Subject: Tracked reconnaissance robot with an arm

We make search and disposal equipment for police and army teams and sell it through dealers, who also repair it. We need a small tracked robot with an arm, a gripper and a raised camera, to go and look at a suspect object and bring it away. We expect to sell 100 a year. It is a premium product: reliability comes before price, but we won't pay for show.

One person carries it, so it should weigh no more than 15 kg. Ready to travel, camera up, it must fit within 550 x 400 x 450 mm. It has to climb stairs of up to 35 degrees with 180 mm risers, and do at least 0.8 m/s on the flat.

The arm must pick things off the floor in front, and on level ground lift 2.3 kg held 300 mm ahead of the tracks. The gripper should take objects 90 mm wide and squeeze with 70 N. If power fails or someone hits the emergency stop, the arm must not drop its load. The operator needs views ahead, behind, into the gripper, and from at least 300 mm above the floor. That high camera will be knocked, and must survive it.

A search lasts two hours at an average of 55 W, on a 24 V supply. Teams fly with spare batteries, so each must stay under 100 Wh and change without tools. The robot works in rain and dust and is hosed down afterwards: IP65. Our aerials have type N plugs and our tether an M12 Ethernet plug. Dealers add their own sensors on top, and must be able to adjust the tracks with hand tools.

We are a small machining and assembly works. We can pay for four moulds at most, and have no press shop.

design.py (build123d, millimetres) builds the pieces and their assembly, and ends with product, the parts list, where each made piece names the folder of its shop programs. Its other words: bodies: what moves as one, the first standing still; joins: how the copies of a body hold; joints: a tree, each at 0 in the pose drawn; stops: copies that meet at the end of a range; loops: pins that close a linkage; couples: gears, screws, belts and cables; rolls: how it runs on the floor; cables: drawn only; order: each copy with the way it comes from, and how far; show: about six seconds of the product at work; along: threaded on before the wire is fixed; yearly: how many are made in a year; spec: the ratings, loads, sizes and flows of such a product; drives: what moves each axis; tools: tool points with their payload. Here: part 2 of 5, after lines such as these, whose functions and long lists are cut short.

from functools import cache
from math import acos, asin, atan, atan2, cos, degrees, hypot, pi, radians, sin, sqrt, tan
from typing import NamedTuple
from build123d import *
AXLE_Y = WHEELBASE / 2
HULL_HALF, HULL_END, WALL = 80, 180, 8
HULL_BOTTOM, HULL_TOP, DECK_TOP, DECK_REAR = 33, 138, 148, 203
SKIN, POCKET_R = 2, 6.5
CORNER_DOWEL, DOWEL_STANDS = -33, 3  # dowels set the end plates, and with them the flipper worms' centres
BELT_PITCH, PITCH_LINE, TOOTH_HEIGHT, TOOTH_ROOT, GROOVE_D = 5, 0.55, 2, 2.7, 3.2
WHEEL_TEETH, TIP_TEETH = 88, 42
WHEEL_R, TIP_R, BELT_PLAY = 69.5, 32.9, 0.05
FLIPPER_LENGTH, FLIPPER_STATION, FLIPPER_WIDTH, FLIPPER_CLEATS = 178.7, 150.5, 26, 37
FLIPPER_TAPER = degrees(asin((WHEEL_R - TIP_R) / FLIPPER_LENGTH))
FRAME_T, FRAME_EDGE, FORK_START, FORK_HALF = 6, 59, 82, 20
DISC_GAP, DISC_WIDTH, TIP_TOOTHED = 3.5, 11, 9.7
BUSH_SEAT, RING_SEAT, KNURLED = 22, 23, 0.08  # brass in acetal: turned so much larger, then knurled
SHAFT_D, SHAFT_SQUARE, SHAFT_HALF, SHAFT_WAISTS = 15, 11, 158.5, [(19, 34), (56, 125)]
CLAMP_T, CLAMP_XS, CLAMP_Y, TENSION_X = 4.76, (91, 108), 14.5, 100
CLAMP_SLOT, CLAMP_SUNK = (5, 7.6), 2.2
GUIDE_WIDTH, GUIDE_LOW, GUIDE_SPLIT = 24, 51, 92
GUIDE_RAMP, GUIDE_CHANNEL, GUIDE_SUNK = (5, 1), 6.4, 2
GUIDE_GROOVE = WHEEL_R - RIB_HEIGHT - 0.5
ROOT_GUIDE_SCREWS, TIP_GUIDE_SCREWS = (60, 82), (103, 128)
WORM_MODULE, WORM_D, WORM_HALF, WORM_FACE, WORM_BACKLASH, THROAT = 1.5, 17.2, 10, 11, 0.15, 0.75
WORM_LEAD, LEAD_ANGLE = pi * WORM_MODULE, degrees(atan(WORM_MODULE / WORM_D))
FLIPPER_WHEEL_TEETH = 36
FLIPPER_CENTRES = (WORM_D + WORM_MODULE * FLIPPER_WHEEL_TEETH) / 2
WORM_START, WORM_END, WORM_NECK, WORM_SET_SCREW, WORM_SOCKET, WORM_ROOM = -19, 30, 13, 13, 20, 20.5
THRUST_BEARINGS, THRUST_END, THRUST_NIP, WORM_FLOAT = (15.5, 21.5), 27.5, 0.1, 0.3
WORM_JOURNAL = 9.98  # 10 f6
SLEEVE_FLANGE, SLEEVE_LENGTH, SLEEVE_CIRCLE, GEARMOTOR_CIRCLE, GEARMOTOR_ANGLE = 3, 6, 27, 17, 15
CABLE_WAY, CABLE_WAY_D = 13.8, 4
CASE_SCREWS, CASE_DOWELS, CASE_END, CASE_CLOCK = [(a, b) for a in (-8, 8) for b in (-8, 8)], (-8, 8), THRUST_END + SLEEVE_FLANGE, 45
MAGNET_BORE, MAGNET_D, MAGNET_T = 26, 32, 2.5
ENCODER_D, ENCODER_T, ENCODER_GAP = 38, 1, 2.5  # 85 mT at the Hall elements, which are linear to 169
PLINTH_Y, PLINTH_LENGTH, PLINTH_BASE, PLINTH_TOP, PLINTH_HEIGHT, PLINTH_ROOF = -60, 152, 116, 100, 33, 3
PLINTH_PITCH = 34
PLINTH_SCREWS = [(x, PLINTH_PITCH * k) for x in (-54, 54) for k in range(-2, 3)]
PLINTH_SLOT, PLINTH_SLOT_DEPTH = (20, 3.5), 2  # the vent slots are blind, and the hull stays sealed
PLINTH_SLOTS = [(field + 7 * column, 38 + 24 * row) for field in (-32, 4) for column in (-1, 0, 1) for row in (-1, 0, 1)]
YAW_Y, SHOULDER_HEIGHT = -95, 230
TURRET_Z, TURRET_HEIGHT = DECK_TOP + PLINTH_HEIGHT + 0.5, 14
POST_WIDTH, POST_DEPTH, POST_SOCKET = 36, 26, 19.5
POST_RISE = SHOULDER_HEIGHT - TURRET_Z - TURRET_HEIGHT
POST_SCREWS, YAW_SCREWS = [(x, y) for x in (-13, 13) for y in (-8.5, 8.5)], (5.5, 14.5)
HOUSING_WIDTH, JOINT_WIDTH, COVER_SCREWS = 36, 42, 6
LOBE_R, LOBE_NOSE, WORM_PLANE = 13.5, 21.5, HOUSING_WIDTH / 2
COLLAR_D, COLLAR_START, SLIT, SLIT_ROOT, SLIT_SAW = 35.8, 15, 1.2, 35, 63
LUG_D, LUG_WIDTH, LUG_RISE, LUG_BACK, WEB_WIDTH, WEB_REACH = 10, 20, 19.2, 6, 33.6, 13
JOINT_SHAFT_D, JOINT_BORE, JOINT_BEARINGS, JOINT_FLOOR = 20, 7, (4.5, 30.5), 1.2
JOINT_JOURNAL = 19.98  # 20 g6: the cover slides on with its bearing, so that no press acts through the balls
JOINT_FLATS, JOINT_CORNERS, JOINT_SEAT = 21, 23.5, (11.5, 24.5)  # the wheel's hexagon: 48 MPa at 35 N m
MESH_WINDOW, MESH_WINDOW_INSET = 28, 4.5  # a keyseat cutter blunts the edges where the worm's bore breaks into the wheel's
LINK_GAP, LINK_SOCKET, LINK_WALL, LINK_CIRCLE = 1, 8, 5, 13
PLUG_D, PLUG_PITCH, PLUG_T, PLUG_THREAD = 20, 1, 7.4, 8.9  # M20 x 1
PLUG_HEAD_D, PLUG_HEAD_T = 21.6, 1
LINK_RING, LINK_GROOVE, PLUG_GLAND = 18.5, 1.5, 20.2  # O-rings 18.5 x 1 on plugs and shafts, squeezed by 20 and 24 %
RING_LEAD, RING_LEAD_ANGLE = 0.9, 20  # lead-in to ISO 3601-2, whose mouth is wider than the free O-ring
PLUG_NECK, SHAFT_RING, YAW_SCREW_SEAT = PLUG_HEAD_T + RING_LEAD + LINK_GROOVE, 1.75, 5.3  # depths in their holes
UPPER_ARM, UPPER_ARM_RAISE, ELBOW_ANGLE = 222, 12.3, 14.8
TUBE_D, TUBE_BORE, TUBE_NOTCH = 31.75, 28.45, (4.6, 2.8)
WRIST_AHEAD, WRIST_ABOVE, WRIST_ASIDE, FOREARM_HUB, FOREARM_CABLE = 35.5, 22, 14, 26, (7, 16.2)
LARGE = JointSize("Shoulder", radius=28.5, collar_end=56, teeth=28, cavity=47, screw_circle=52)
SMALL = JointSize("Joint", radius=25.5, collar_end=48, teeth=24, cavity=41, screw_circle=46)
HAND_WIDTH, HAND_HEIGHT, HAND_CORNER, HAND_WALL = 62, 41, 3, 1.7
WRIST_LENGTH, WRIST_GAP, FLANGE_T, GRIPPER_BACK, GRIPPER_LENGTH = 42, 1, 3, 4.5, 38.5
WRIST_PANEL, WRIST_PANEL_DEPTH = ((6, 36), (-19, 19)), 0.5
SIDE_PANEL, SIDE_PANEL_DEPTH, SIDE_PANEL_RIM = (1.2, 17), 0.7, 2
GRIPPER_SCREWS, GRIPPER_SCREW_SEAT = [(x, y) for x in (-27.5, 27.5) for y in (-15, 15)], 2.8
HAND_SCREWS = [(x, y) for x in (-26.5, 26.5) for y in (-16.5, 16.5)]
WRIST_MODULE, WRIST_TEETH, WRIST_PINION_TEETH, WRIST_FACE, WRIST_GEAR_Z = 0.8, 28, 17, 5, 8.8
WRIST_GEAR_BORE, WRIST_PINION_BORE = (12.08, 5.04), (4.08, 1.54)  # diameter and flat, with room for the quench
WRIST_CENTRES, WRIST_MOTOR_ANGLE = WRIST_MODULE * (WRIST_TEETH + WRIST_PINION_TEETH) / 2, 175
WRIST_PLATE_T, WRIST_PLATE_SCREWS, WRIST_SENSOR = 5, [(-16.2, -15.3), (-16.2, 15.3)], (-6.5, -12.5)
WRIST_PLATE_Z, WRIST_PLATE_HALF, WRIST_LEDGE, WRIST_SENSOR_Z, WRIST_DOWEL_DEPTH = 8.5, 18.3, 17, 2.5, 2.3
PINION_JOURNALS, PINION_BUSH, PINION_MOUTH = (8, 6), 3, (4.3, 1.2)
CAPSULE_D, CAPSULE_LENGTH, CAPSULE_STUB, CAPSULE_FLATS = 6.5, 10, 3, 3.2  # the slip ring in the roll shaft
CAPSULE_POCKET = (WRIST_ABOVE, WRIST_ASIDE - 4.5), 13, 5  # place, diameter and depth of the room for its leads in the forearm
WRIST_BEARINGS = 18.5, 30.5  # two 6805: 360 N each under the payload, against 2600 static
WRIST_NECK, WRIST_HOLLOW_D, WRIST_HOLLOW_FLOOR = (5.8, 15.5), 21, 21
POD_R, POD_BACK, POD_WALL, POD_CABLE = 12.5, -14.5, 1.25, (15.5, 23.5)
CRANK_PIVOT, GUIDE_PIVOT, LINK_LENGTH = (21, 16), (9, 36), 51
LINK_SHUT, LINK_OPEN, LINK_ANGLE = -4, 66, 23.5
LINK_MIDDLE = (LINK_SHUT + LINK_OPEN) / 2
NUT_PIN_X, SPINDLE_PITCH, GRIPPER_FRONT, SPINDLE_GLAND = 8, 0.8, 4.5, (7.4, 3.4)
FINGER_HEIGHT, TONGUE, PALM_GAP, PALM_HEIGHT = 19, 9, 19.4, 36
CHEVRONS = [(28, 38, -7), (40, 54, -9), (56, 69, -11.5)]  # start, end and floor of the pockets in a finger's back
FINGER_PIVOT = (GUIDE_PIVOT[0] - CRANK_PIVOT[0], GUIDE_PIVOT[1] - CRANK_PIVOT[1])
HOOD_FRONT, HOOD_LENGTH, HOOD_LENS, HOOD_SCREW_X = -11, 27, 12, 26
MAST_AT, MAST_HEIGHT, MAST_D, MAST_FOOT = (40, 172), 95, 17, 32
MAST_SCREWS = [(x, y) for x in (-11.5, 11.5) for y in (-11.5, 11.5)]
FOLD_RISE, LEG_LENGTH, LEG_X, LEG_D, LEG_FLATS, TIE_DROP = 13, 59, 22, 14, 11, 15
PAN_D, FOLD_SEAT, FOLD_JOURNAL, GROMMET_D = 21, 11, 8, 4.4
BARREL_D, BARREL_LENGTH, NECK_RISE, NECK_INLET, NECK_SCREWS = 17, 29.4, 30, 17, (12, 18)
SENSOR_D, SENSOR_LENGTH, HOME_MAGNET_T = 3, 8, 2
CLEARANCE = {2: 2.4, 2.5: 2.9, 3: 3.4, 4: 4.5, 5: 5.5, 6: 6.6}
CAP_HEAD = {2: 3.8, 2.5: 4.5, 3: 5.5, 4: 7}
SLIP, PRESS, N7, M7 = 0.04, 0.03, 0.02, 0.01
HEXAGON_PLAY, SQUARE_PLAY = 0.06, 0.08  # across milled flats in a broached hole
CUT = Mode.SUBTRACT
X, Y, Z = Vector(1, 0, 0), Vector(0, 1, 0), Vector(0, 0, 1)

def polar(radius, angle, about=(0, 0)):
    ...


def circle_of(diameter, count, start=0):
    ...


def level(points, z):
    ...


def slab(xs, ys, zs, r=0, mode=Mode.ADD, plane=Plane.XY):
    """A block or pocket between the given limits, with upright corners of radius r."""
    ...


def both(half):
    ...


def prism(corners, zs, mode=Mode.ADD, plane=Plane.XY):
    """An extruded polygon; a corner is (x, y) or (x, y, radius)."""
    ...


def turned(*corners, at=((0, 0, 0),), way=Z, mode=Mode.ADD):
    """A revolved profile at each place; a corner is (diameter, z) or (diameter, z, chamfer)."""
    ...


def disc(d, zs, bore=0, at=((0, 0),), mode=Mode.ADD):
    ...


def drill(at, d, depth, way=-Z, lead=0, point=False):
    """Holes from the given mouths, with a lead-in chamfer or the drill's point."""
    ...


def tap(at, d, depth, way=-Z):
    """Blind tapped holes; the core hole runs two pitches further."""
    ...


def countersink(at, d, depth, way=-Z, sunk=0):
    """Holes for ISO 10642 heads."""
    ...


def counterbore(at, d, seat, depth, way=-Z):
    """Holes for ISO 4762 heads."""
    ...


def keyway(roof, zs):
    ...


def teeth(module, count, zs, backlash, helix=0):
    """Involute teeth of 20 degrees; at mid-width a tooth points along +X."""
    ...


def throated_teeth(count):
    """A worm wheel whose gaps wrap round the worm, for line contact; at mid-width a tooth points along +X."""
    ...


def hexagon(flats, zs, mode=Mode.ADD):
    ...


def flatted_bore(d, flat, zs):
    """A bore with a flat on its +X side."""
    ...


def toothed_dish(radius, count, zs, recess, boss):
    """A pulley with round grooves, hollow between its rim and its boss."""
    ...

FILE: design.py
CAP_LENGTH = DISC_GAP - FRAME_T / 2 + DISC_WIDTH + 0.5


@cache
def make_hub_cap():
    """Presses the frame on its square, and is the outer wheel's journal."""
    with BuildPart() as cap:
        turned((10, 0, 0.3), (16 - 0.06, 0, 0.3), (16 - 0.06, CAP_LENGTH - 2.3), (18, CAP_LENGTH - 2.3), (18, CAP_LENGTH, 0.4),
               (0, CAP_LENGTH), (0, 5.5), (10, 5.5))
        countersink([(0, 0, CAP_LENGTH)], 6, CAP_LENGTH)
    return cap.part


def on_run(along, out, side=1):
    """A point of the flipper, from its place along the belt's straight run and its distance from the axle."""
    p = Vector(along, out).rotate(Axis.Z, -FLIPPER_TAPER)
    return p.X, side * p.Y


@cache
def make_flipper_frame():
    """Along +X from the axle; the fork takes the slider."""
    prong = on_run(136, FRAME_EDGE)
    upper = [(-17, 13, 12), (*on_run(52, FRAME_EDGE), 6), (*prong, 2), (prong[0], FORK_HALF, 1), (FORK_START, FORK_HALF, 3.5)]
    with BuildPart() as frame:
        prism([(x, -y, r) for x, y, r in upper] + upper[::-1], both(FRAME_T / 2))
        prism([(20, -19, 6.5), (68, -39, 6.5), (68, 39, 6.5), (20, 19, 6.5)], both(FRAME_T), CUT)
        slab(both(SHAFT_SQUARE / 2), both(SHAFT_SQUARE / 2), both(FRAME_T), mode=CUT)
        for side in (-1, 1):
            mouths = [(*on_run(t, FRAME_EDGE, side), 0) for t in ROOT_GUIDE_SCREWS + TIP_GUIDE_SCREWS]
            tap(mouths, 3, 6, Vector(on_run(0, -1, side)))
    return frame.part


@cache
def make_tip_slider():
    half, faces, start = FORK_HALF - 0.1, both(FRAME_T / 2 - 0.05), FORK_START + 3.5
    with BuildPart() as slider:
        prism([(start, -half, 1), (148, -half, 10), (FLIPPER_LENGTH + 11, -9, 7), (FLIPPER_LENGTH + 11, 9, 7), (148, half, 10),
               (start, half, 1)], faces)
        slab((FORK_START - 5, TENSION_X + 4), both(8.5), faces, 3.5, CUT)
        slab((111, 140), both(10.5), faces, 3.5, CUT)
        disc(10, faces, at=[(FLIPPER_LENGTH, 0)], mode=CUT)
        disc(CLEARANCE[4], faces, at=[(x, y) for x in CLAMP_XS for y in both(CLAMP_Y)], mode=CUT)
        drill([(TENSION_X + 4, 0, 0)], 4.1, 8, X)
    return slider.part


def clamp_features(hole):
    prism([(75, 9, 1.5), (121, 9, 1.5), (121, 24.5, 1.5), (75, 34, 1.5)], both(CLAMP_T / 2))
    drill([(x, CLAMP_Y, CLAMP_T / 2) for x in CLAMP_XS], hole, CLAMP_T)


@cache
def make_clamp_plate():
    with BuildPart() as plate:
        clamp_features(CLEARANCE[4])
        with BuildSketch(Plane.XY.offset(CLAMP_T / 2)):
            with Locations(*[(x + CLAMP_SLOT[0] / 2, CLAMP_Y) for x in CLAMP_XS]):
                SlotCenterToCenter(*CLAMP_SLOT)
        extrude(amount=-CLAMP_SUNK, mode=CUT)
    return plate.part


@cache
def make_mirrored_clamp_plate():
    twin = make_clamp_plate()
    with BuildPart() as plate:
        mirror(twin, Plane.XY)
    return plate.part


@cache
def make_nut_plate():
    with BuildPart() as plate:
        clamp_features(4)
    return plate.part


@cache
def make_tension_block():
    """The nut of the jack screw, which lies along Z."""
    with BuildPart() as block:
        slab(both(8), both(5), both(4), 1.5)
        drill([(0, 0, 4)], 4, 8)
        for side in (-1, 1):
            drill([(side * 8, 0, 0)], 3, 3.5, X * -side, point=True)
    return block.part


def guide_features(xs, screws):
    """A solid shoe astride the frame's edge, ramped at both ends, on which the belt's teeth slide; X runs along the belt."""
    tip = Vector(FLIPPER_LENGTH, 0).rotate(Axis.Z, FLIPPER_TAPER)
    (start, end), (run, fall), top = xs, GUIDE_RAMP, WHEEL_R - TOOTH_HEIGHT - 0.3
    prism([(start, GUIDE_LOW), (end, GUIDE_LOW), (end, top - fall), (end - run, top, 10), (start + run, top, 10), (start, top - fall)],
          both(GUIDE_WIDTH / 2))
    disc(2 * WHEEL_R + 5, both(GUIDE_WIDTH), mode=CUT)
    disc(2 * TIP_R + 5, both(GUIDE_WIDTH), at=[(tip.X, tip.Y)], mode=CUT)
    slab(xs, (GUIDE_LOW, FRAME_EDGE), both(FRAME_T / 2 + 0.15), mode=CUT)
    slab(xs, (GUIDE_GROOVE, WHEEL_R), both(GUIDE_CHANNEL / 2), mode=CUT)
    for d, depth in ((6, GUIDE_SUNK), (CLEARANCE[3], GUIDE_GROOVE - FRAME_EDGE)):
        drill([(x, GUIDE_GROOVE, 0) for x in screws], d, depth, -Y)


@cache
def make_root_guide():
    with BuildPart() as guide:
        guide_features((35, GUIDE_SPLIT - 1.5), ROOT_GUIDE_SCREWS)
    return guide.part


@cache
def make_tip_guide():
    with BuildPart() as guide:
        guide_features((GUIDE_SPLIT + 1.5, 151), TIP_GUIDE_SCREWS)
    return guide.part


@cache
def make_tip_idler():
    with BuildPart() as idler:
        toothed_dish(TIP_R, TIP_TEETH, (0, TIP_TOOTHED), (0, DISC_WIDTH - 2.5), 30)
        disc(69, (TIP_TOOTHED, DISC_WIDTH))
        drill([(0, 0, DISC_WIDTH)], RING_SEAT, DISC_WIDTH - 2, lead=0.3)
        drill([(0, 0, DISC_WIDTH)], 18, DISC_WIDTH)
    return idler.part


@cache
def make_tip_ring():
    seat = RING_SEAT + KNURLED
    with BuildPart() as ring:  # seat for a 688 bearing
        turned((14, 2), (seat, 2, 0.5), (seat, DISC_WIDTH, 0.3), (17.5, DISC_WIDTH, 0.3), (17.5, 8.3), (16.02, 8.3, 0.3), (16.02, 3), (14, 3))
    return ring.part


@cache
def make_tip_axle():
    shoulder, end = DISC_GAP + 3, DISC_GAP + 8
    with BuildPart() as axle:  # M5 through
        turned((5, -end), (8, -end, 0.3), (8, -shoulder), (10 + PRESS, -shoulder, 0.3), (10 + PRESS, shoulder, 0.3), (8, shoulder),
               (8, end, 0.3), (5, end))
    return axle.part


# ---------------------------------------------------------------- Worm drives

@cache
def worm_blank():
    tip, near, far = WORM_D + 2 * WORM_MODULE, THRUST_BEARINGS[0], WORM_START + 5
    with BuildPart() as blank:
        turned((0, WORM_START), (WORM_JOURNAL, WORM_START, 0.6), (WORM_JOURNAL, far), (WORM_NECK, far), (WORM_NECK, -WORM_HALF),
               (tip, -WORM_HALF), (tip, WORM_HALF), (WORM_NECK, WORM_HALF), (WORM_NECK, near), (10, near), (10, WORM_END, 0.4), (0, WORM_END))
        disc(11, (THRUST_END - 0.1, THRUST_END + 1), 9.6, mode=CUT)  # DIN 471, 10 x 1
        drill([(0, 0, WORM_END)], 6.02, WORM_SOCKET, lead=0.3, point=True)
    return blank.part


@cache
def make_worm():
    """Single start, right hand; at z = 0 the groove faces +X."""
    root, over = WORM_D / 2 - 1.25 * WORM_MODULE, WORM_D / 2 + WORM_MODULE + 0.2
    flanks = [(r, 0, side * (WORM_LEAD / 4 + (r - WORM_D / 2) * tan(radians(20))))
              for r, side in ((root, -1), (over, -1), (over, 1), (root, 1))]
    turn = Solid.sweep(Face(Wire.make_polygon(flanks)), Wire([Edge.make_helix(WORM_LEAD, WORM_LEAD, WORM_D / 2)]), is_frenet=True)
    blank = worm_blank()
    with BuildPart() as worm:
        add(blank)
        for k in range(-3, 3):
            add(turn.moved(Pos(Z=k * WORM_LEAD)), mode=CUT)
        drill([(WORM_NECK / 2, 0, WORM_SET_SCREW)], 3, 5, -X)
    return worm.part


@cache
def make_motor_sleeve():
    """Carries a gearmotor and clamps the thrust bearings' outer rings; cables pass in its two notches."""
    flange, spigot, screws = TUBE_D - SLIP, TUBE_BORE - 0.25, circle_of(GEARMOTOR_CIRCLE, 3, GEARMOTOR_ANGLE)
    with BuildPart() as sleeve:
        turned((19, 0), (flange, 0, 0.3), (flange, SLEEVE_FLANGE), (spigot, SLEEVE_FLANGE), (spigot, SLEEVE_LENGTH, 0.5),
               (10, SLEEVE_LENGTH, 0.3), (10, SLEEVE_FLANGE), (19, SLEEVE_FLANGE))
        with BuildSketch():
            with PolarLocations(CABLE_WAY + 1.6, 2, -45, 180):
                SlotOverall(9, 5)
        extrude(amount=SLEEVE_LENGTH, mode=CUT)
        drill(level(screws, 0), 7.6, SLEEVE_FLANGE, Z)
        countersink(level(screws, SLEEVE_FLANGE), 2.5, SLEEVE_LENGTH - SLEEVE_FLANGE, Z)
        counterbore(level(circle_of(SLEEVE_CIRCLE, 4), SLEEVE_LENGTH), 2.5, SLEEVE_LENGTH - SLEEVE_FLANGE, SLEEVE_LENGTH)
    return sleeve.part


def worm_bores(centres, z, end, clock=0):
    """Along X: seats for the worm's bearings, and the mouth that takes the motor sleeve and the arm tube."""
    far, near, face, mouth = WORM_START - WORM_FLOAT, THRUST_BEARINGS[0], THRUST_END - THRUST_NIP, TUBE_D + SLIP
    turned((0, WORM_START - 1), (15, WORM_START - 1), (15, far), (19 - M7, far), (19 - M7, WORM_START + 5), (WORM_ROOM, WORM_START + 5),
           (WORM_ROOM, near), (22, near), (22, face), (mouth, face), (mouth, end - 0.4), (mouth + 0.8, end), (0, end),
           at=[(0, -centres, z)], way=X, mode=CUT)
    tap([(face, y - centres, z + up) for y, up in circle_of(SLEEVE_CIRCLE, 4, clock)], 2.5, 5.7, -X)


CLUTCH_BACK, CLUTCH_END, CLUTCH_THREAD, CLUTCH_FLANGE = -WORM_FACE / 2 - 5.5, 20, 10, 40
CASE_ENCODER = CLUTCH_BACK - MAGNET_T - ENCODER_GAP - ENCODER_T
CLUTCH_PLATE_D, CLUTCH_PLATE_T, CLUTCH_SLOT_FLOOR, CLUTCH_RECESS, TAB_WASHER_T, LOCK_NUT_T = 50, 2.66, 10.3, 4, 1.25, 7
# The spring's fitted height, 3.9 when free: 8.7 kN on faces of 16.6 and 22.6 mean radius. In grease, at a friction of 0.1 to 0.11,
# the wheel slips at 34 to 37 N m; spring, washer and nut turn with the hub
CLUTCH_SPRING = 2.9


@cache
def make_flipper_worm_wheel():
    with BuildPart() as wheel:
        throated_teeth(FLIPPER_WHEEL_TEETH)
        drill([(0, 0, -WORM_FACE / 2)], 25.04, WORM_FACE, Z, lead=0.5)
        drill([(0, 0, WORM_FACE / 2)], CLUTCH_FLANGE, CLUTCH_RECESS)
    return wheel.part


@cache
def make_clutch_hub():
    """The worm wheel, at z = 0, is squeezed against the flange; M25 x 1.5 for the nut, with two slots for the tabs of plate and washer."""
    start = CLUTCH_BACK - MAGNET_T
    with BuildPart() as hub:
        turned((SHAFT_D, start, 0.3), (MAGNET_BORE - 0.06, start, 0.3), (MAGNET_BORE - 0.06, CLUTCH_BACK), (CLUTCH_FLANGE, CLUTCH_BACK, 0.3),
               (CLUTCH_FLANGE, -WORM_FACE / 2, 0.3), (25, -WORM_FACE / 2), (25, CLUTCH_END, 1), (SHAFT_D, CLUTCH_END, 0.3))
        for side in (-1, 1):
            with BuildSketch(Plane.XZ.offset(side * CLUTCH_SLOT_FLOOR)):
                SlotCenterPoint((0, CLUTCH_END), (0, WORM_FACE / 2 - 0.5), 5)
            extrude(amount=side * 5, mode=CUT)
        keyway(SHAFT_D / 2 + 2.3, (start, CLUTCH_END))
        drill([(-CLUTCH_FLANGE / 2, 0, CLUTCH_BACK + 2.5)], 3, 14, X)
    return hub.part


def clutch_tab(side, thickness):
    slab(both(2.4), (side * (CLUTCH_SLOT_FLOOR + 0.2), side * 14), (0, thickness), 0.4)


@cache
def make_clutch_plate():
    """The pressure plate, keyed to the hub by two tabs."""
    with BuildPart() as plate:
        disc(CLUTCH_PLATE_D, (0, CLUTCH_PLATE_T), 25.3)
        for side in (-1, 1):
            clutch_tab(side, CLUTCH_PLATE_T)
    return plate.part


@cache
def make_gear_case():
    """Holds the flipper's worm on the end plate, set by two dowels, and the encoder board in an ear round the shaft."""
    back, ear, body, mouth = AXLE_Y - HULL_END, (CASE_ENCODER - 1.7, CASE_ENCODER + 0.6), 12.5, 17.5
    edge = [(back, body), (20, body, POCKET_R), (25, mouth), (CASE_END, mouth)]
    with BuildPart() as case:
        prism([(x, s * y - FLIPPER_CENTRES, *r) for s in (1, -1) for x, y, *r in edge[::s]], (ear[0], body))
        slab((25, CASE_END), [y - FLIPPER_CENTRES for y in both(mouth)], (ear[0], mouth))
        prism([(back, -FLIPPER_CENTRES), (25, -FLIPPER_CENTRES), (CASE_END, mouth - FLIPPER_CENTRES), (17, 21, 16), (-21, 21, 16),
               (-21, body - FLIPPER_CENTRES, POCKET_R), (back, body - FLIPPER_CENTRES)], ear)
        slab((2 * back, 20), (-2 * FLIPPER_CENTRES, 1 - FLIPPER_CENTRES), (ear[0], -body), POCKET_R, CUT)
        disc(60, (ear[1], 20), mode=CUT)
        disc(ENCODER_D + 0.1, (CASE_ENCODER, 0), mode=CUT)
        drill([(0, 0, 0)], 25, 20)
        worm_bores(FLIPPER_CENTRES, 0, CASE_END, CASE_CLOCK)
        tap([(back, y - FLIPPER_CENTRES, z) for y, z in CASE_SCREWS], 4, 7.2, X)
        drill([(back, -FLIPPER_CENTRES, z) for z in CASE_DOWELS], 2.98, 10 - DOWEL_STANDS + 0.5, X, point=True)
    return case.part


# ---------------------------------------------------------------- Arm

@cache
def make_plinth():
    half, base, top, skirt = PLINTH_LENGTH / 2, PLINTH_BASE / 2, PLINTH_TOP / 2, 7
    yaw = YAW_Y - PLINTH_Y
    with BuildPart() as plinth:
        prism([(-base, 0), (base, 0), (base, skirt), (top, PLINTH_HEIGHT), (-top, PLINTH_HEIGHT), (-base, skirt)], both(half), plane=Plane.XZ)
        chamfer(plinth.edges().filter_by(Axis.X).group_by(Axis.Z)[-1], 2)
        slab(both(top - 2), both(half - 3), (0, PLINTH_HEIGHT - PLINTH_ROOF), POCKET_R, CUT)
        for k in range(-2, 2):
            slab(both(base - 6), [PLINTH_PITCH * (k + 0.5) + y for y in both(13)], (0, 18), POCKET_R, CUT)
        with BuildSketch(Plane.XY.offset(PLINTH_HEIGHT)), Locations(*PLINTH_SLOTS):
            SlotOverall(*PLINTH_SLOT, rotation=90)
        extrude(amount=-PLINTH_SLOT_DEPTH, mode=CUT)
        for x, y in PLINTH_SCREWS:
            slab((0.94 * x, 1.2 * x), (y - 3.4, y + 3.4), (skirt, PLINTH_HEIGHT), 3.3, CUT)
        drill(level(PLINTH_SCREWS, skirt), CLEARANCE[3], skirt)
        drill([(0, yaw, PLINTH_HEIGHT)], 38, PLINTH_ROOF)
        drill([(x, yaw + y, PLINTH_HEIGHT) for x, y in circle_of(SMALL.screw_circle, COVER_SCREWS)], CLEARANCE[2.5], PLINTH_ROOF)
    return plinth.part


def lug_axis(size):
    return size.collar_end - LUG_BACK, LUG_RISE - size.centres


def slit_centre(size):
    return SLIT_ROOT + SLIT_SAW / 2, LUG_RISE - size.centres


def window_centre(size):
    return 0, MESH_WINDOW_INSET - size.cavity / 2


def housing_features(size):
    """A drum about Z for the worm wheel, closed at z = 0; the worm's lobe lies along X below it, and ends in a slit clamp collar."""
    radius, centres, cavity, (x, y) = size.radius, size.centres, size.cavity, lug_axis(size)
    with BuildPart(mode=Mode.PRIVATE) as lobe:
        with BuildSketch(Plane.YZ.offset(-LOBE_NOSE)):
            with Locations((-centres, WORM_PLANE)):
                Circle(LOBE_R)
                Rectangle(centres, 2 * LOBE_R, align=(Align.MIN, Align.CENTER))
        extrude(amount=LOBE_NOSE + COLLAR_START + 2)
        fillet(lobe.faces().sort_by(Axis.X)[0].edges().filter_by(lambda e: e.center().Y < -1), 8)
    turned((0, 0), (2 * radius, 0, 1), (2 * radius, HOUSING_WIDTH, 0.3), (0, HOUSING_WIDTH))
    add(lobe.part)
    turned((0, COLLAR_START), (COLLAR_D, COLLAR_START, 5), (COLLAR_D, size.collar_end), (0, size.collar_end), at=[(0, -centres, WORM_PLANE)], way=X)
    with BuildSketch(Plane.XY.offset(WORM_PLANE)) as web:
        Circle(radius)
        Polygon((0, -radius), (radius + WEB_REACH, -radius), (WEB_REACH, 0), (0, 0), align=None)
        fillet(web.vertices().filter_by(lambda v: -radius / 2 < v.Y < -1), 3)
    extrude(web.sketch, WEB_WIDTH / 2, both=True)
    lug, saddle = [WORM_PLANE + z for z in both(LUG_WIDTH / 2)], y - 1
    with BuildSketch(Plane.XY.offset(lug[0])) as outline:
        Circle(radius)
        Polygon((0, -centres), (x + LUG_D / 2, -centres), (x + LUG_D / 2, y), (x, saddle), (0, saddle), align=None)
        with Locations((x, y)):
            Circle(LUG_D / 2)
        fillet(outline.vertices().filter_by(lambda v: abs(v.Y - saddle) < 0.01), 2.5)
    extrude(outline.sketch, LUG_WIDTH)
    drill([(x, y, lug[0])], CLEARANCE[4], LUG_WIDTH / 2, Z)
    drill([(x, y, lug[1])], 4, LUG_WIDTH / 2)
    disc(SLIT_SAW, [WORM_PLANE + z for z in both(SLIT / 2)], at=[slit_centre(size)], mode=CUT)
    seat = JOINT_BEARINGS[0]  # 6804
    turned((0, JOINT_FLOOR), (28, JOINT_FLOOR), (28, seat), (32 - N7, seat), (32 - N7, seat + 7), (cavity, seat + 7), (cavity, HOUSING_WIDTH - 0.5),
           (cavity + 1, HOUSING_WIDTH), (0, HOUSING_WIDTH), mode=CUT)
    with BuildSketch(Plane.XY.offset(JOINT_FLOOR)) as channel:
        SlotCenterPoint(polar(13, -72), polar(cavity / 2 - 3.5, -72), 6.6)
    extrude(channel.sketch, 12, mode=CUT)
    worm_bores(centres, WORM_PLANE, size.collar_end)
    disc(MESH_WINDOW, JOINT_SEAT, at=[window_centre(size)], mode=CUT)
    drill([(THRUST_END, *polar(CABLE_WAY, angle, (-centres, WORM_PLANE))) for angle in both(45)], CABLE_WAY_D, THRUST_END - 5.5, -X)
    tap(level(circle_of(size.screw_circle, COVER_SCREWS, 30), HOUSING_WIDTH), 2.5, 5.7)


@cache
def make_shoulder_housing():
    with BuildPart() as housing:
        housing_features(LARGE)
    return housing.part


@cache
def make_joint_housing():
    """At the elbow, and under the plinth for yaw."""
    with BuildPart() as housing:
        housing_features(SMALL)
    return housing.part


COVER_FLANGE, COVER_FLAT, COVER_FLAT_ANGLE = 3, 26, 120


def cover_features(size):
    """Lies on the housing at z = 0; seats for the encoder board, a 6804 bearing, a 20 x 26 seal and an O-ring of 1.5."""
    low, top, spigot, board = JOINT_BEARINGS[1] - HOUSING_WIDTH, JOINT_WIDTH - HOUSING_WIDTH, size.cavity - SLIP, ENCODER_D + 0.1
    turned((32, low, 0.3), (board, low), (board, low - 0.8), (spigot, low - 0.8, 0.5), (spigot, 0), (2 * size.radius, 0),
           (2 * size.radius, COVER_FLANGE, 0.3), (38 - SLIP, COVER_FLANGE), (38 - SLIP, top, 0.5), (26, top, 0.3), (26, low + 7.4),
           (29, low + 7.4), (29, low + 7), (32, low + 7))
    disc(size.cavity + 1, (-3.5, -1.5), size.cavity - 2.4, mode=CUT)
    drill(level(circle_of(size.screw_circle, COVER_SCREWS, 30), COVER_FLANGE), 2.7, COVER_FLANGE)


@cache
def make_shoulder_cover():
    with BuildPart() as cover:
        cover_features(LARGE)
        slab((COVER_FLAT, 2 * COVER_FLAT), both(LARGE.radius), (0, COVER_FLANGE), mode=CUT, plane=Plane.XY.rotated((0, 0, COVER_FLAT_ANGLE)))
    return cover.part


@cache
def make_joint_cover():
    with BuildPart() as cover:
        cover_features(SMALL)
    return cover.part


def joint_shaft_features(end, ring):
    """A hollow shaft in its housing's coordinates, with a hexagon for the wheel, a collar for the magnet and an O-ring in the link."""
    (start, upper), (low, high), collar = JOINT_BEARINGS, JOINT_SEAT, MAGNET_BORE - 0.06
    turned((JOINT_BORE, start, 2.5), (JOINT_SHAFT_D, start, 0.5), (JOINT_SHAFT_D, low), (JOINT_CORNERS, low), (JOINT_CORNERS, high),
           (collar, high), (collar, high + MAGNET_T, 0.3), (JOINT_CORNERS, high + MAGNET_T), (JOINT_CORNERS, upper),
           (JOINT_JOURNAL, upper), (JOINT_JOURNAL, end, 0.5), (JOINT_BORE, end, 0.5))
    disc(JOINT_SHAFT_D + 1, [ring + z for z in both(LINK_GROOVE / 2)], LINK_RING, mode=CUT)
    with BuildSketch(Plane.XY.offset(low)) as flats:
        Circle(JOINT_CORNERS)
        RegularPolygon((JOINT_FLATS - HEXAGON_PLAY) / 2, 6, major_radius=False, mode=CUT)
    extrude(flats.sketch, high - low, mode=CUT)


YAW_BASE = DECK_TOP + PLINTH_HEIGHT - JOINT_WIDTH
YAW_POST = TURRET_Z + TURRET_HEIGHT - YAW_BASE
JOINT_RING, YAW_RING = JOINT_WIDTH + LINK_GAP + SHAFT_RING, YAW_POST + SHAFT_RING


@cache
def make_joint_shaft():
    end = JOINT_WIDTH + LINK_GAP + LINK_SOCKET
    with BuildPart() as shaft:
        joint_shaft_features(end, JOINT_RING)
        tap(level(circle_of(LINK_CIRCLE, 3), end), 3, 8)
        drill(level(circle_of(LINK_CIRCLE, 3, 60), end), 2.98, 7, point=True)
    return shaft.part


@cache
def make_yaw_shaft():
    with BuildPart() as shaft:
        joint_shaft_features(YAW_POST + POST_SOCKET, YAW_RING)
        drill([(0, JOINT_SHAFT_D / 2, YAW_POST + z) for z in YAW_SCREWS], 4, 8, -Y)
    return shaft.part


def joint_wheel_features(size):
    hub = [z - WORM_PLANE for z in JOINT_SEAT]
    throated_teeth(size.teeth)
    disc(27, hub)
    hexagon(JOINT_FLATS, hub, CUT)


@cache
def make_shoulder_worm_wheel():
    with BuildPart() as wheel:
        joint_wheel_features(LARGE)
    return wheel.part


@cache
def make_joint_worm_wheel():
    with BuildPart() as wheel:
        joint_wheel_features(SMALL)
    return wheel.part


@cache
def make_turret():
    with BuildPart() as turret:
        turned((56, 0), (70, 0), (70, 1.5), (56, TURRET_HEIGHT), (JOINT_SHAFT_D + 0.02, TURRET_HEIGHT),
               (JOINT_SHAFT_D + 0.02, TURRET_HEIGHT - 4, 0.5), (52, TURRET_HEIGHT - 4))
        drill(level(POST_SCREWS, TURRET_HEIGHT), CLEARANCE[3], 4)
    return turret.part


def ring_bore(at, d, depth, way):
    """Bores that an O-ring is pushed into, greased."""
    mouth = d + 2 * RING_LEAD * tan(radians(RING_LEAD_ANGLE))
    turned((0, 0), (mouth, 0), (d, RING_LEAD), (d, depth), (0, depth), at=at, way=way, mode=CUT)

def link_socket(plane, width):
    """Takes a joint shaft on the plane's Z: a pilot, three dowels and three screws, and room behind them for the cable."""
    def at(points, z):
        return [plane.from_local_coords(p) for p in level(points, z)]

    ring_bore(at([(0, 0)], 0), JOINT_SHAFT_D + 0.02, LINK_SOCKET, plane.z_dir)
    drill(at([(0, 0)], width), PLUG_D - PLUG_PITCH, width - LINK_SOCKET - LINK_WALL, -plane.z_dir)
    drill(at([(0, 0)], width), PLUG_D, PLUG_THREAD, -plane.z_dir)
    drill(at([(0, 0)], width), PLUG_HEAD_D + 0.1, PLUG_HEAD_T, -plane.z_dir)
    ring_bore(at([(0, 0)], width - PLUG_HEAD_T), PLUG_GLAND, PLUG_NECK - PLUG_HEAD_T, -plane.z_dir)
    drill(at([(0, 0)], LINK_SOCKET), JOINT_BORE, LINK_WALL, plane.z_dir)
    drill(at(circle_of(LINK_CIRCLE, 3), LINK_SOCKET), CLEARANCE[3], LINK_WALL, plane.z_dir)
    drill(at(circle_of(LINK_CIRCLE, 3, 60), LINK_SOCKET), 3.02, LINK_WALL, plane.z_dir)


@cache
def make_post():
    half = POST_DEPTH / 2
    with BuildPart() as post:
        with BuildSketch(Plane.YZ):
            Rectangle(POST_DEPTH, POST_RISE, align=(Align.CENTER, Align.MIN))
            with Locations((0, POST_RISE)):
                Rectangle(POST_DEPTH, 2, align=(Align.CENTER, Align.MIN))
            with Locations((0, POST_RISE + 2)):
                Circle(half)
        extrude(amount=POST_WIDTH / 2, both=True)
        chamfer([e for face in post.faces().filter_by(Axis.X) for e in face.edges() if e.center().Z > 1], 1.5)
        link_socket(Plane((-POST_WIDTH / 2, 0, POST_RISE), x_dir=Y, z_dir=X), POST_WIDTH)
        ring_bore([(0, 0, 0)], JOINT_SHAFT_D + 0.02, POST_SOCKET, Z)
        drill([(0, 0, 0)], 8, POST_RISE - 5, Z)
        counterbore([(-POST_WIDTH / 2, 0, z) for z in YAW_SCREWS], 4, YAW_SCREW_SEAT, 10, X)
        tap(level(POST_SCREWS, 0), 3, 7, Z)
    return post.part


@cache
def make_link_plug():
    """Tightened with a pin spanner until its head seats flush; an O-ring lies in its neck."""
    neck, land = PLUG_GLAND - 1.6, LINK_GROOVE - PLUG_NECK
    with BuildPart() as plug:
        turned((0, -PLUG_T), (PLUG_D, -PLUG_T, 0.5), (PLUG_D, -PLUG_NECK), (neck, -PLUG_NECK), (neck, land), (PLUG_D, land),
               (PLUG_D, -PLUG_HEAD_T), (PLUG_HEAD_D, -PLUG_HEAD_T), (PLUG_HEAD_D, 0, 0.3), (0, 0))
        drill(level(circle_of(10, 4, 45), 0), 3, 2)
    return plug.part


@cache
def make_arm_tube():
    """The notches go over the heads of the motor sleeves' screws, and set the elbow parallel to the shoulder."""
    half, (width, depth) = UPPER_ARM / 2 - THRUST_END - SLEEVE_FLANGE, TUBE_NOTCH
    with BuildPart() as tube:
        turned((TUBE_BORE, -half), (TUBE_D, -half, 0.3), (TUBE_D, half, 0.3), (TUBE_BORE, half))
        for end in (-1, 1):
            slab(both(TUBE_D), both(width / 2), (end * (half - depth), end * half), mode=CUT)
            slab(both(width / 2), both(TUBE_D), (end * (half - depth), end * half), mode=CUT)
    return tube.part


WRIST_MOTOR_AT = polar(WRIST_CENTRES, WRIST_MOTOR_ANGLE)
POD_AT, POD_DEPTH = (WRIST_ABOVE + WRIST_MOTOR_AT[1], WRIST_ASIDE - WRIST_MOTOR_AT[0]), WRIST_AHEAD - POD_BACK - POD_WALL


@cache
def make_forearm():
    """Z is the elbow's axis and X points at the gripper; the flange closes the wrist box, and a pod covers the wrist motor."""
    flange = Plane((WRIST_AHEAD, WRIST_ABOVE, WRIST_ASIDE), x_dir=-Z, z_dir=X)
    back, low, high, under = WRIST_AHEAD - FLANGE_T, POD_AT[0] - POD_R, POD_AT[0] + POD_R, WRIST_ABOVE - HAND_HEIGHT / 2
    with BuildPart() as arm:
        prism([(back - 2, under, 7), (back, under), (back, high), (12, high), (POD_BACK, low), (POD_BACK, -22, 12.5)], (0, FOREARM_HUB))
        prism([(under, POD_AT[1] - POD_R), (high, POD_AT[1] - POD_R), (high, POD_AT[1]), (low, POD_AT[1]), (low, FOREARM_HUB, 5), (under, FOREARM_HUB)],
              (POD_BACK, back), plane=Plane.YZ)
        turned((0, POD_BACK), (2 * POD_R, POD_BACK), (2 * POD_R, back), (0, back), at=[(0, *POD_AT)], way=X)
        slab(both(HAND_WIDTH / 2), both(HAND_HEIGHT / 2), (-FLANGE_T, 0), HAND_CORNER, plane=flange)
        disc(PLUG_HEAD_D + 0.1, (FOREARM_HUB - PLUG_HEAD_T, 2 * FOREARM_HUB), mode=CUT)
        link_socket(Plane.XY, FOREARM_HUB)
        drill([(WRIST_AHEAD, *POD_AT)], 2 * (POD_R - POD_WALL), POD_DEPTH, -X)
        drill([(WRIST_AHEAD, *POD_CABLE)], 5, POD_DEPTH, -X)  # the motor's lead comes forward in this groove
        drill([(WRIST_AHEAD, *FOREARM_CABLE)], 6, WRIST_AHEAD - 2, -X)
        drill([(WRIST_AHEAD, *CAPSULE_POCKET[0])], *CAPSULE_POCKET[1:], -X)
        drill([flange.from_local_coords(p) for p in level(HAND_SCREWS, 0)], CLEARANCE[2.5], FLANGE_T, -X)
    return arm.part


# ---------------------------------------------------------------- Wrist and gripper

def hand_box(zs, room, front=SIDE_PANEL_RIM):
    """A box along Z with two sunk panels on each side, open at the back between four corner bosses."""
    slab(both(HAND_WIDTH / 2), both(HAND_HEIGHT / 2), zs, HAND_CORNER)
    slab(both(HAND_WIDTH / 2 - HAND_WALL), both(13), (zs[0], zs[0] + room), POCKET_R, CUT)
    slab(both(22.5), both(HAND_HEIGHT / 2 - HAND_WALL), (zs[0], zs[0] + room), POCKET_R, CUT)
    for side in (-1, 1):
        for up in (-1, 1):
            slab([up * y for y in SIDE_PANEL], (zs[0] + SIDE_PANEL_RIM, zs[1] - front),
                 (side * (HAND_WIDTH / 2 - SIDE_PANEL_DEPTH), side * HAND_WIDTH), 3.3, CUT, Plane.YZ)


@cache
def make_wrist_box():
    (inner, outer), seat = WRIST_BEARINGS, 37 - N7
    with BuildPart() as box:
        hand_box((0, WRIST_LENGTH), WRIST_LEDGE)
        for side in (-1, 1):
            slab((side * 20.5, side * (HAND_WIDTH / 2 - HAND_WALL)), both(13), (0, WRIST_LENGTH - 4), 4.2, CUT)
        turned((0, 0), (37.4, 0), (37.4, inner), (seat, inner), (seat, inner + 7), (34.5, inner + 7), (34.5, outer), (seat, outer),
               (seat, WRIST_LENGTH - 0.3), (seat + 0.6, WRIST_LENGTH), (0, WRIST_LENGTH), mode=CUT)  # two 6805 bearings and a 28 x 37 seal
        tap(level(HAND_SCREWS, 0) + level(WRIST_PLATE_SCREWS, WRIST_LEDGE + WRIST_DOWEL_DEPTH), 2.5, 6, Z)
        drill(level(WRIST_PLATE_SCREWS, WRIST_LEDGE), 4.02, WRIST_DOWEL_DEPTH, Z)
        slab(*WRIST_PANEL, (HAND_HEIGHT / 2 - WRIST_PANEL_DEPTH, HAND_HEIGHT), 3.3, CUT, Plane.ZX)
    return box.part


WRIST_CAGE = [(-18, WRIST_PLATE_HALF, 2), (-27, 7, 3), (-27, -7, 3), (-18, -WRIST_PLATE_HALF, 2)]


@cache
def make_wrist_motor_plate():
    """Carries the motor and the pinion's rear bush in one bore; its thin fork keeps the slip ring's core from turning."""
    (x, y), half, back = WRIST_MOTOR_AT, WRIST_PLATE_HALF, -WRIST_PLATE_T
    with BuildPart() as plate:
        prism([(-3, -half, 2), (-3, -4, 3.5), (3.5, -4, 1), (3.5, 4, 1), (-10, 4, 3.5), (-10, half, 2), *WRIST_CAGE], (back, 0))
        slab((-10, 10), (-9, 2 * half), (back + 1.5, 0), 5, CUT)
        slab((-3.5, 10), both(CAPSULE_FLATS / 2 + 0.05), (back, 0), 1.6, CUT)
        drill([(x, y, 0)], 10, WRIST_PLATE_T)
        countersink([(x, y + up, 0) for up in both(GEARMOTOR_CIRCLE / 2)], 2.5, WRIST_PLATE_T)
        drill(level(WRIST_PLATE_SCREWS, 0), CLEARANCE[2.5], WRIST_PLATE_T)
        drill(level(WRIST_PLATE_SCREWS, 0), 4.02, WRIST_DOWEL_DEPTH)
        drill([(*WRIST_SENSOR, 0)], SENSOR_D + 0.1, WRIST_PLATE_T)
    return plate.part


@cache
def make_pinion_bridge():
    """Stands on the motor plate at z = 0, with the pinion's front bush; two hollow dowels set it to the plate and to the wrist box."""
    (x, y), height, edge = WRIST_MOTOR_AT, WRIST_LEDGE - WRIST_PLATE_Z, -12.8
    with BuildPart() as bridge:
        prism([(edge, -WRIST_PLATE_HALF, 2), (edge, WRIST_PLATE_HALF, 2), *WRIST_CAGE], (0, height))
        slab((2 * x, 0), [y + up for up in both(8.2)], (0, height - PINION_BUSH), mode=CUT)
        drill([(x, y, height - PINION_BUSH)], PINION_JOURNALS[1] + 2, PINION_BUSH, Z)
        drill(level(WRIST_PLATE_SCREWS, 0), 3.98, height, Z)
    return bridge.part


@cache
def make_wrist_flange():
    """The gripper's back, with the hollow roll shaft, into which the grip motor reaches; in the wrist box's coordinates."""
    back, (start, step), (inner, outer), clip, land = WRIST_LENGTH + WRIST_GAP, WRIST_NECK, WRIST_BEARINGS, WRIST_GEAR_Z - 1.1, 28 - SLIP
    with BuildPart() as flange:
        slab(both(HAND_WIDTH / 2), both(HAND_HEIGHT / 2), (back, back + GRIPPER_BACK), HAND_CORNER)
        turned((0, start), (12, start, 0.4), (12, step), (25, step, 0.4), (25, outer + 7), (land, outer + 7, 0.5), (land, back), (0, back))
        disc(13, (clip, clip + 1.1), 11.5, mode=CUT)  # DIN 471, 12 x 1
        disc(26, (inner - 1.3, inner), 23.9, mode=CUT)  # DIN 471, 25 x 1.2
        slab((5, 7), both(6), WRIST_NECK, mode=CUT)
        drill([(0, 0, back + GRIPPER_BACK)], WRIST_HOLLOW_D, back + GRIPPER_BACK - WRIST_HOLLOW_FLOOR, point=True)
        drill([(0, 0, start)], CAPSULE_D, WRIST_HOLLOW_FLOOR - start, Z, lead=0.3)
        drill(level(GRIPPER_SCREWS, back), 2.5, GRIPPER_BACK, Z)
    return flange.part


@cache
def make_wrist_gear():
    length = WRIST_NECK[1] - WRIST_GEAR_Z
    with BuildPart() as gear:
        teeth(WRIST_MODULE, WRIST_TEETH, (0, WRIST_FACE), 0.05)
        disc(14.5, (WRIST_FACE, length))
        flatted_bore(*WRIST_GEAR_BORE, (0, length))
    return gear.part


@cache
def make_wrist_pinion():
    """With a journal on each side; the motor's shaft slides in its bore."""
    (rear, front), low, high = [d - SLIP for d in PINION_JOURNALS], -PINION_BUSH, WRIST_FACE + PINION_BUSH
    with BuildPart() as pinion:
        teeth(WRIST_MODULE, WRIST_PINION_TEETH, (0, WRIST_FACE), 0.05)
        turned((0, low), (rear, low, 0.3), (rear, WRIST_FACE), (front, WRIST_FACE), (front, high, 0.3), (0, high))
        flatted_bore(*WRIST_PINION_BORE, (low, high))
        drill([(0, 0, low)], *PINION_MOUTH, Z)
    return pinion.part


PALM = Plane(origin=(0, 0, 0), x_dir=X, z_dir=-Y)  # x across the gripper, y ahead


@cache
def make_gripper_body():
    """The box's front is z = 0; two cheeks ahead of it carry the links."""
    cheek = [(28, -1), (28, 20, 6), (13, 43, 6)]
    with BuildPart() as body:
        hand_box((-GRIPPER_LENGTH, 0), GRIPPER_LENGTH - GRIPPER_FRONT, GRIPPER_SCREW_SEAT + 0.7)
        prism(cheek + [(-x, *rest) for x, *rest in cheek[::-1]], both(PALM_HEIGHT / 2), plane=PALM)
        slab(both(HAND_WIDTH), both(PALM_GAP / 2), (0, 50), mode=CUT)
        drill([(s * x, PALM_HEIGHT / 2, z) for s in (-1, 1) for x, z in (CRANK_PIVOT, GUIDE_PIVOT)], 4, PALM_HEIGHT, -Y)
        drill(level(GRIPPER_SCREWS, -GRIPPER_SCREW_SEAT), CAP_HEAD[2.5] + 0.5, 50, Z)
        drill(level(GRIPPER_SCREWS, 0), CLEARANCE[2.5], GRIPPER_LENGTH)
        drill([(0, 0, 0)], 5.3, GRIPPER_FRONT)
        drill([(0, 0, -GRIPPER_FRONT)], *SPINDLE_GLAND, Z)  # the motor's pilot, and an O-ring 5 x 1.5 on the spindle's shank
        countersink([(x, 0, 0) for x in both(6)], 2, GRIPPER_FRONT)
        drill([(0, HAND_HEIGHT / 2, HOOD_FRONT - HOOD_LENGTH + 5)], 4.5, 3, -Y)
        tap([(x, HAND_HEIGHT / 2, HOOD_FRONT - HOOD_LENGTH / 2) for x in both(HOOD_SCREW_X)], 2.5, 5, -Y)
    return body.part


def link_features(half, fork):
    """A bar along +Y between two pins, forked at its far end."""
    with BuildSketch(Plane.XY.offset(-FINGER_HEIGHT / 2)) as outline:
        SlotCenterPoint((0, LINK_LENGTH / 2), (0, LINK_LENGTH), 2 * half)
    extrude(outline.sketch, FINGER_HEIGHT)
    slab((LINK_LENGTH - fork, LINK_LENGTH + 12), both(TONGUE / 2 + 0.1), both(10), 3.5, CUT, Plane.YZ)
    disc(4, both(FINGER_HEIGHT), at=[(0, 0), (0, LINK_LENGTH)], mode=CUT)


@cache
def make_crank_link():
    """The outer link; its slotted crank lies across the gripper at half stroke."""
    crank = Plane.XY.rotated((0, 0, 180 + LINK_MIDDLE))
    with BuildPart() as link:
        with BuildSketch() as outline:
            SlotCenterPoint((0, 5), (0, 10), 10)
            with Locations(crank.location):
                RectangleRounded(18, 8, 1.5, align=(Align.MIN, Align.CENTER))
            fillet(outline.vertices().filter_by(lambda v: v.X < 2 and 0.1 < abs(v.Y) and hypot(v.X, v.Y) < 6), 3.5)
        extrude(amount=FINGER_HEIGHT / 2, both=True)
        with BuildSketch(crank):
            SlotCenterPoint((16, 0), (12.5, 0), 3.1)
        extrude(amount=FINGER_HEIGHT, both=True, mode=CUT)
        slab((-25, -5.5), (-20, 10), both(TONGUE / 2 + 0.1), mode=CUT)
        link_features(5, 9)
    return link.part


@cache
def make_guide_link():
    with BuildPart() as link:
        link_features(4, 24)
    return link.part


@cache
def make_finger():
    """About its outer pin, pointing along +Y; the ridged face looks to -X."""
    face, length, root = -CRANK_PIVOT[0] - LINK_LENGTH * sin(radians(LINK_SHUT)), 78, 26
    with BuildPart() as finger:
        with BuildSketch():
            SlotCenterPoint((FINGER_PIVOT[0] / 2, FINGER_PIVOT[1] / 2), FINGER_PIVOT, 9.6)
            Polygon((0, 0), (4.8, 0), (1, root), (face + 1, root), (FINGER_PIVOT[0] - 4.6, FINGER_PIVOT[1]), align=None)
        extrude(amount=TONGUE / 2, both=True)
        prism([(1, root), (-3, 36, 10), (-4, 56, 20), (face + 6, length, 2), (face, length, 1), (face, 63, 3), (face + 4, 56, 7),
               (face + 4, 36, 7), (face + 1, root)], both(FINGER_HEIGHT / 2))
        ridges = [(face - 1.9, y) for y in (66, 70, 74)] + [(face + 2.1, y) for y in (40, 44, 48, 52)]
        disc(5, both(FINGER_HEIGHT), at=ridges, mode=CUT)
        for start, end, floor in CHEVRONS:
            prism([(start, -7.5, 1.7), (end, -7.5, 1.7), (end + 4, 0, 1.7), (end, 7.5, 1.7), (start, 7.5, 1.7), (start + 4, 0, 1.7)],
                  (floor, 5), CUT, Plane.YZ)
        disc(4, both(FINGER_HEIGHT), at=[(0, 0), FINGER_PIVOT], mode=CUT)
    return finger.part


def pin_features(grip):
    """A headed pin of 4 mm with a groove for a DIN 6799 clip of 3.2."""
    turned((0, -grip - 2.2), (4 - SLIP, -grip - 2.2, 0.4), (4 - SLIP, 0), (6.2, 0), (6.2, 1.2, 0.3), (0, 1.2))
    disc(5, (-grip - 0.75, -grip - 0.1), 3.2, mode=CUT)


@cache
def make_palm_pin():
    with BuildPart() as pin:
        pin_features(PALM_HEIGHT)
    return pin.part


@cache
def make_finger_pin():
    with BuildPart() as pin:
        pin_features(FINGER_HEIGHT)
    return pin.part


@cache
def make_gripper_nut():
    with BuildPart() as nut:  # M5
        slab(both(NUT_PIN_X + 3.5), both(4), both(TONGUE / 2), 2)
        disc(2.98, both(TONGUE), at=[(x, 0) for x in both(NUT_PIN_X)], mode=CUT)
        drill([(0, 4, 0)], 5, 8, -Y)
    return nut.part


@cache
def make_camera_hood():
    """Stands on y = 0, with its front on z = 0."""
    foot = HOOD_SCREW_X + 3
    with BuildPart() as hood:
        prism([(-foot, 0), (foot, 0), (foot, 2), (22, 2, 3.5), (0, 29, 11), (-22, 2, 3.5), (-foot, 2)], (-HOOD_LENGTH, 0))
        drill([(0, HOOD_LENS, 0)], 14, HOOD_LENGTH - SKIN, lead=0.8)
        drill([(0, 0, 5 - HOOD_LENGTH)], 4.5, 8, Y)
        drill([(x, 0, -HOOD_LENGTH / 2) for x in both(HOOD_SCREW_X)], CLEARANCE[2.5], 3, Y)
    return hood.part


# ---------------------------------------------------------------- Mast

PAN_SLEEVE, PAN_ACCESS, PAN_SEAM = 20, 17, (8, 9.1)
PAN_MOTOR_Z, PAN_MOTOR_SCREW, PAN_KEEPER, PAN_LAND, PAN_CHANNEL = 7, 5, 12.6, 14.5, 18
PAN_BUSH, PAN_STEM, PAN_COLLAR, PAN_FOOT = 15, 7.8, 10, PAN_MOTOR_Z + 0.5 - MAST_HEIGHT
# Pan and tilt drive through a sleeve in a tolerance ring, which slips at 0.4 N m, 9 N on the head; the motors' gears bear 0.5
SLIP_BORE, SLIP_SEAT, SLIP_BAND, SLIP_LAND, SLIP_TORQUE = 6, 5, 7, 1, 0.4
SLIP_LENGTH, SLIP_FLOOR, SLIP_SHAFT = SLIP_BAND + 2 * SLIP_LAND, 13.3, (3.04, 1.02)  # the floor counts from the motor's face
PAN_SENSOR, PAN_MAGNET_SEAT, PAN_INLET, PAN_OUTLET = (8.1, 0, 10), 7.1, -21, 4
BARREL_FRONT, TILT_GLAND, TILT_PLUG, TILT_GROOVE, NECK_GLAND = 2.4, (4.6, 1.3), (15, 2), 5.8, (8, 1.15)


@cache
def make_mast_post():
    """The pan motor enters the foot from below, and a flanged bush sits in the top; a channel leads the head's cable past the motor."""
    top = MAST_HEIGHT - 1.1
    with BuildPart() as post:
        slab(both(MAST_FOOT / 2), both(MAST_FOOT / 2), (0, 3), 4)
        turned((0, 3), (PAN_D, 3), (PAN_D, PAN_SLEEVE, 0.6), (MAST_D, PAN_SLEEVE), (MAST_D, top, 0.3), (0, top))
        disc(PAN_D + 1, PAN_SEAM, PAN_D - 0.6, mode=CUT)
        drill([(0, 0, top)], 14, PAN_BUSH, lead=0.3)
        drill([(0, 0, top)], 13.5, top - PAN_LAND)
        drill([(0, 0, top)], 10.5, top)
        drill([(0, 0, 0)], 12, PAN_MOTOR_Z, Z, lead=0.3)
        slab((-8.4, 0), both(2.6), (0, PAN_CHANNEL), 2.5, CUT)
        drill([(*PAN_SENSOR[:2], 0)], SENSOR_D + 0.1, PAN_SENSOR[2], Z)
        drill(level(MAST_SCREWS, 3), CLEARANCE[3], 3)
        drill([(0, PAN_D / 2, z) for z in (PAN_MOTOR_SCREW, PAN_KEEPER)], 3, 6, -Y)
        drill([(0, -PAN_D / 2, PAN_ACCESS)], 4, 6, Y)  # a screw plugs the hole through which the keeper is greased
    return post.part


@cache
def make_pan_head():
    """Stands on the bush at z = 0. Its stem passes the bush with the cable inside it, and ends in a collar under the keeper screw."""
    journal, top, collar = 12 - SLIP, FOLD_RISE + 7.5, PAN_KEEPER - 1.6 - MAST_HEIGHT
    with BuildPart() as head:
        turned((0, PAN_FOOT), (PAN_COLLAR, PAN_FOOT), (PAN_COLLAR, collar), (PAN_STEM, collar), (PAN_STEM, -PAN_BUSH - 1),
               (journal, -PAN_BUSH - 1, 0.5), (journal, 0), (PAN_D, 0, 0.3), (PAN_D, top, 1), (0, top))
        disc(13, [z - PAN_BUSH / 2 for z in both(1)], 9.5, mode=CUT)  # O-ring 9.5 x 1.5
        drill([(0, 0, PAN_FOOT)], SLIP_BORE, PAN_MOTOR_Z + SLIP_FLOOR - MAST_HEIGHT - PAN_FOOT, Z)
        drill([(0, 0, PAN_FOOT)], PAN_MAGNET_SEAT, HOME_MAGNET_T, Z, lead=0.3)
        drill([(PAN_D / 2, 0, FOLD_RISE)], FOLD_SEAT, PAN_D, -X)
        drill([(0, 0, top)], 4.5, top - PAN_INLET + 3, point=True)  # cable way
        drill([(0, -PAN_STEM / 2, PAN_INLET)], 4, PAN_STEM / 2, Y)
        drill([(0, PAN_D / 2, PAN_OUTLET)], GROMMET_D, PAN_D / 2, -Y)
    return head.part


@cache
def make_slip_sleeve():
    """Takes a mast motor's flatted shaft. Its two lands centre it in the bore, and the tolerance ring lies between them."""
    land, high = SLIP_BORE - SLIP, SLIP_LENGTH - SLIP_LAND
    with BuildPart() as sleeve:
        turned((0, 0), (land, 0), (land, SLIP_LAND), (SLIP_SEAT, SLIP_LAND), (SLIP_SEAT, high), (land, high), (land, SLIP_LENGTH, 0.5), (0, SLIP_LENGTH))
        flatted_bore(*SLIP_SHAFT, (0, SLIP_LENGTH))
    return sleeve.part


FOLD_SHOULDER, FOLD_FACE = LEG_X - LEG_FLATS / 2 - 1.6, LEG_X + LEG_FLATS / 2
FOLD_HALF, FOLD_STOP, FOLD_THREAD = FOLD_FACE - 0.3, FOLD_SHOULDER + 3.2, 5.1


@cache
def make_fold_axle():
    """A journal and a stop pin for each leg."""
    journal, seat = FOLD_JOURNAL - SLIP, FOLD_SEAT + PRESS
    with BuildPart() as axle:
        turned((0, -FOLD_HALF), (journal, -FOLD_HALF, 0.3), (journal, -FOLD_SHOULDER), (seat, -FOLD_SHOULDER, 0.2),
               (seat, FOLD_SHOULDER, 0.2), (journal, FOLD_SHOULDER), (journal, FOLD_HALF, 0.3), (0, FOLD_HALF))
        for end in (-1, 1):
            tap([(0, 0, end * FOLD_HALF)], 4, FOLD_THREAD, Z * -end)
            drill([(0, FOLD_JOURNAL / 2, end * FOLD_STOP)], 2.98, FOLD_JOURNAL, -Y)
    return axle.part


LEG_NECK, LEG_HEEL, LEG_CAP = LEG_LENGTH - 19, -7, (14, 0.4)
LEG_GROOVE, LEG_GROOVE_SIZE = (11, 36), 2.5


@cache
def make_mast_leg():
    """The left leg. The fold's axis is X, in a closed eye that is notched on its inner side only; the tilt's lies LEG_LENGTH above it."""
    half, neck = LEG_D / 2, LEG_NECK
    with BuildPart() as leg:
        turned((0, LEG_HEEL), (LEG_D - 0.2, LEG_HEEL, 0.5), (LEG_D - 0.2, neck), (0, neck))
        with BuildSketch(Plane.YZ):
            with Locations((0, LEG_LENGTH)):
                Circle(BARREL_D / 2)
                Rectangle(BARREL_D, LEG_LENGTH - neck, align=(Align.CENTER, Align.MAX))
        extrude(amount=half, both=True)
        for side in (-1, 1):
            slab((side * LEG_FLATS / 2, side * LEG_D), both(half), (LEG_HEEL, 8.3), mode=CUT)
        slab((-LEG_D, 1.5), (-LEG_D, 1.5), (-2.2, -half), mode=CUT, plane=Plane.YZ)  # the stop pin's quarter turn
        for z, d in ((0, FOLD_JOURNAL), (LEG_LENGTH - TIE_DROP, CLEARANCE[2.5])):
            drill([(half, 0, z)], d, LEG_D, -X)
        drill([(-half, 0, LEG_LENGTH)], SLIP_BORE, BARREL_LENGTH / 2 - BARREL_FRONT + SLIP_FLOOR - LEG_X + half, X, lead=0.3)
        drill([(half, 0, LEG_LENGTH)], *LEG_CAP, -X)
    return leg.part


@cache
def make_mirrored_mast_leg():
    """The right leg. The head's cable is bedded in silicone in a groove up its back, which ends above the eye."""
    twin, back = make_mast_leg(), LEG_D / 2
    with BuildPart() as leg:
        mirror(twin, Plane.YZ)
        slab(LEG_GROOVE, both(LEG_GROOVE_SIZE / 2), (back - LEG_GROOVE_SIZE, back), 1.2, CUT, Plane.ZX)
    return leg.part


@cache
def make_mast_tie():
    half = LEG_X - LEG_D / 2
    with BuildPart() as tie:
        turned((0, -half), (4.8, -half, 0.2), (4.8, half, 0.2), (0, half))
        for end in (-1, 1):
            tap([(0, 0, end * half)], 2.5, 7, Z * -end)
    return tie.part
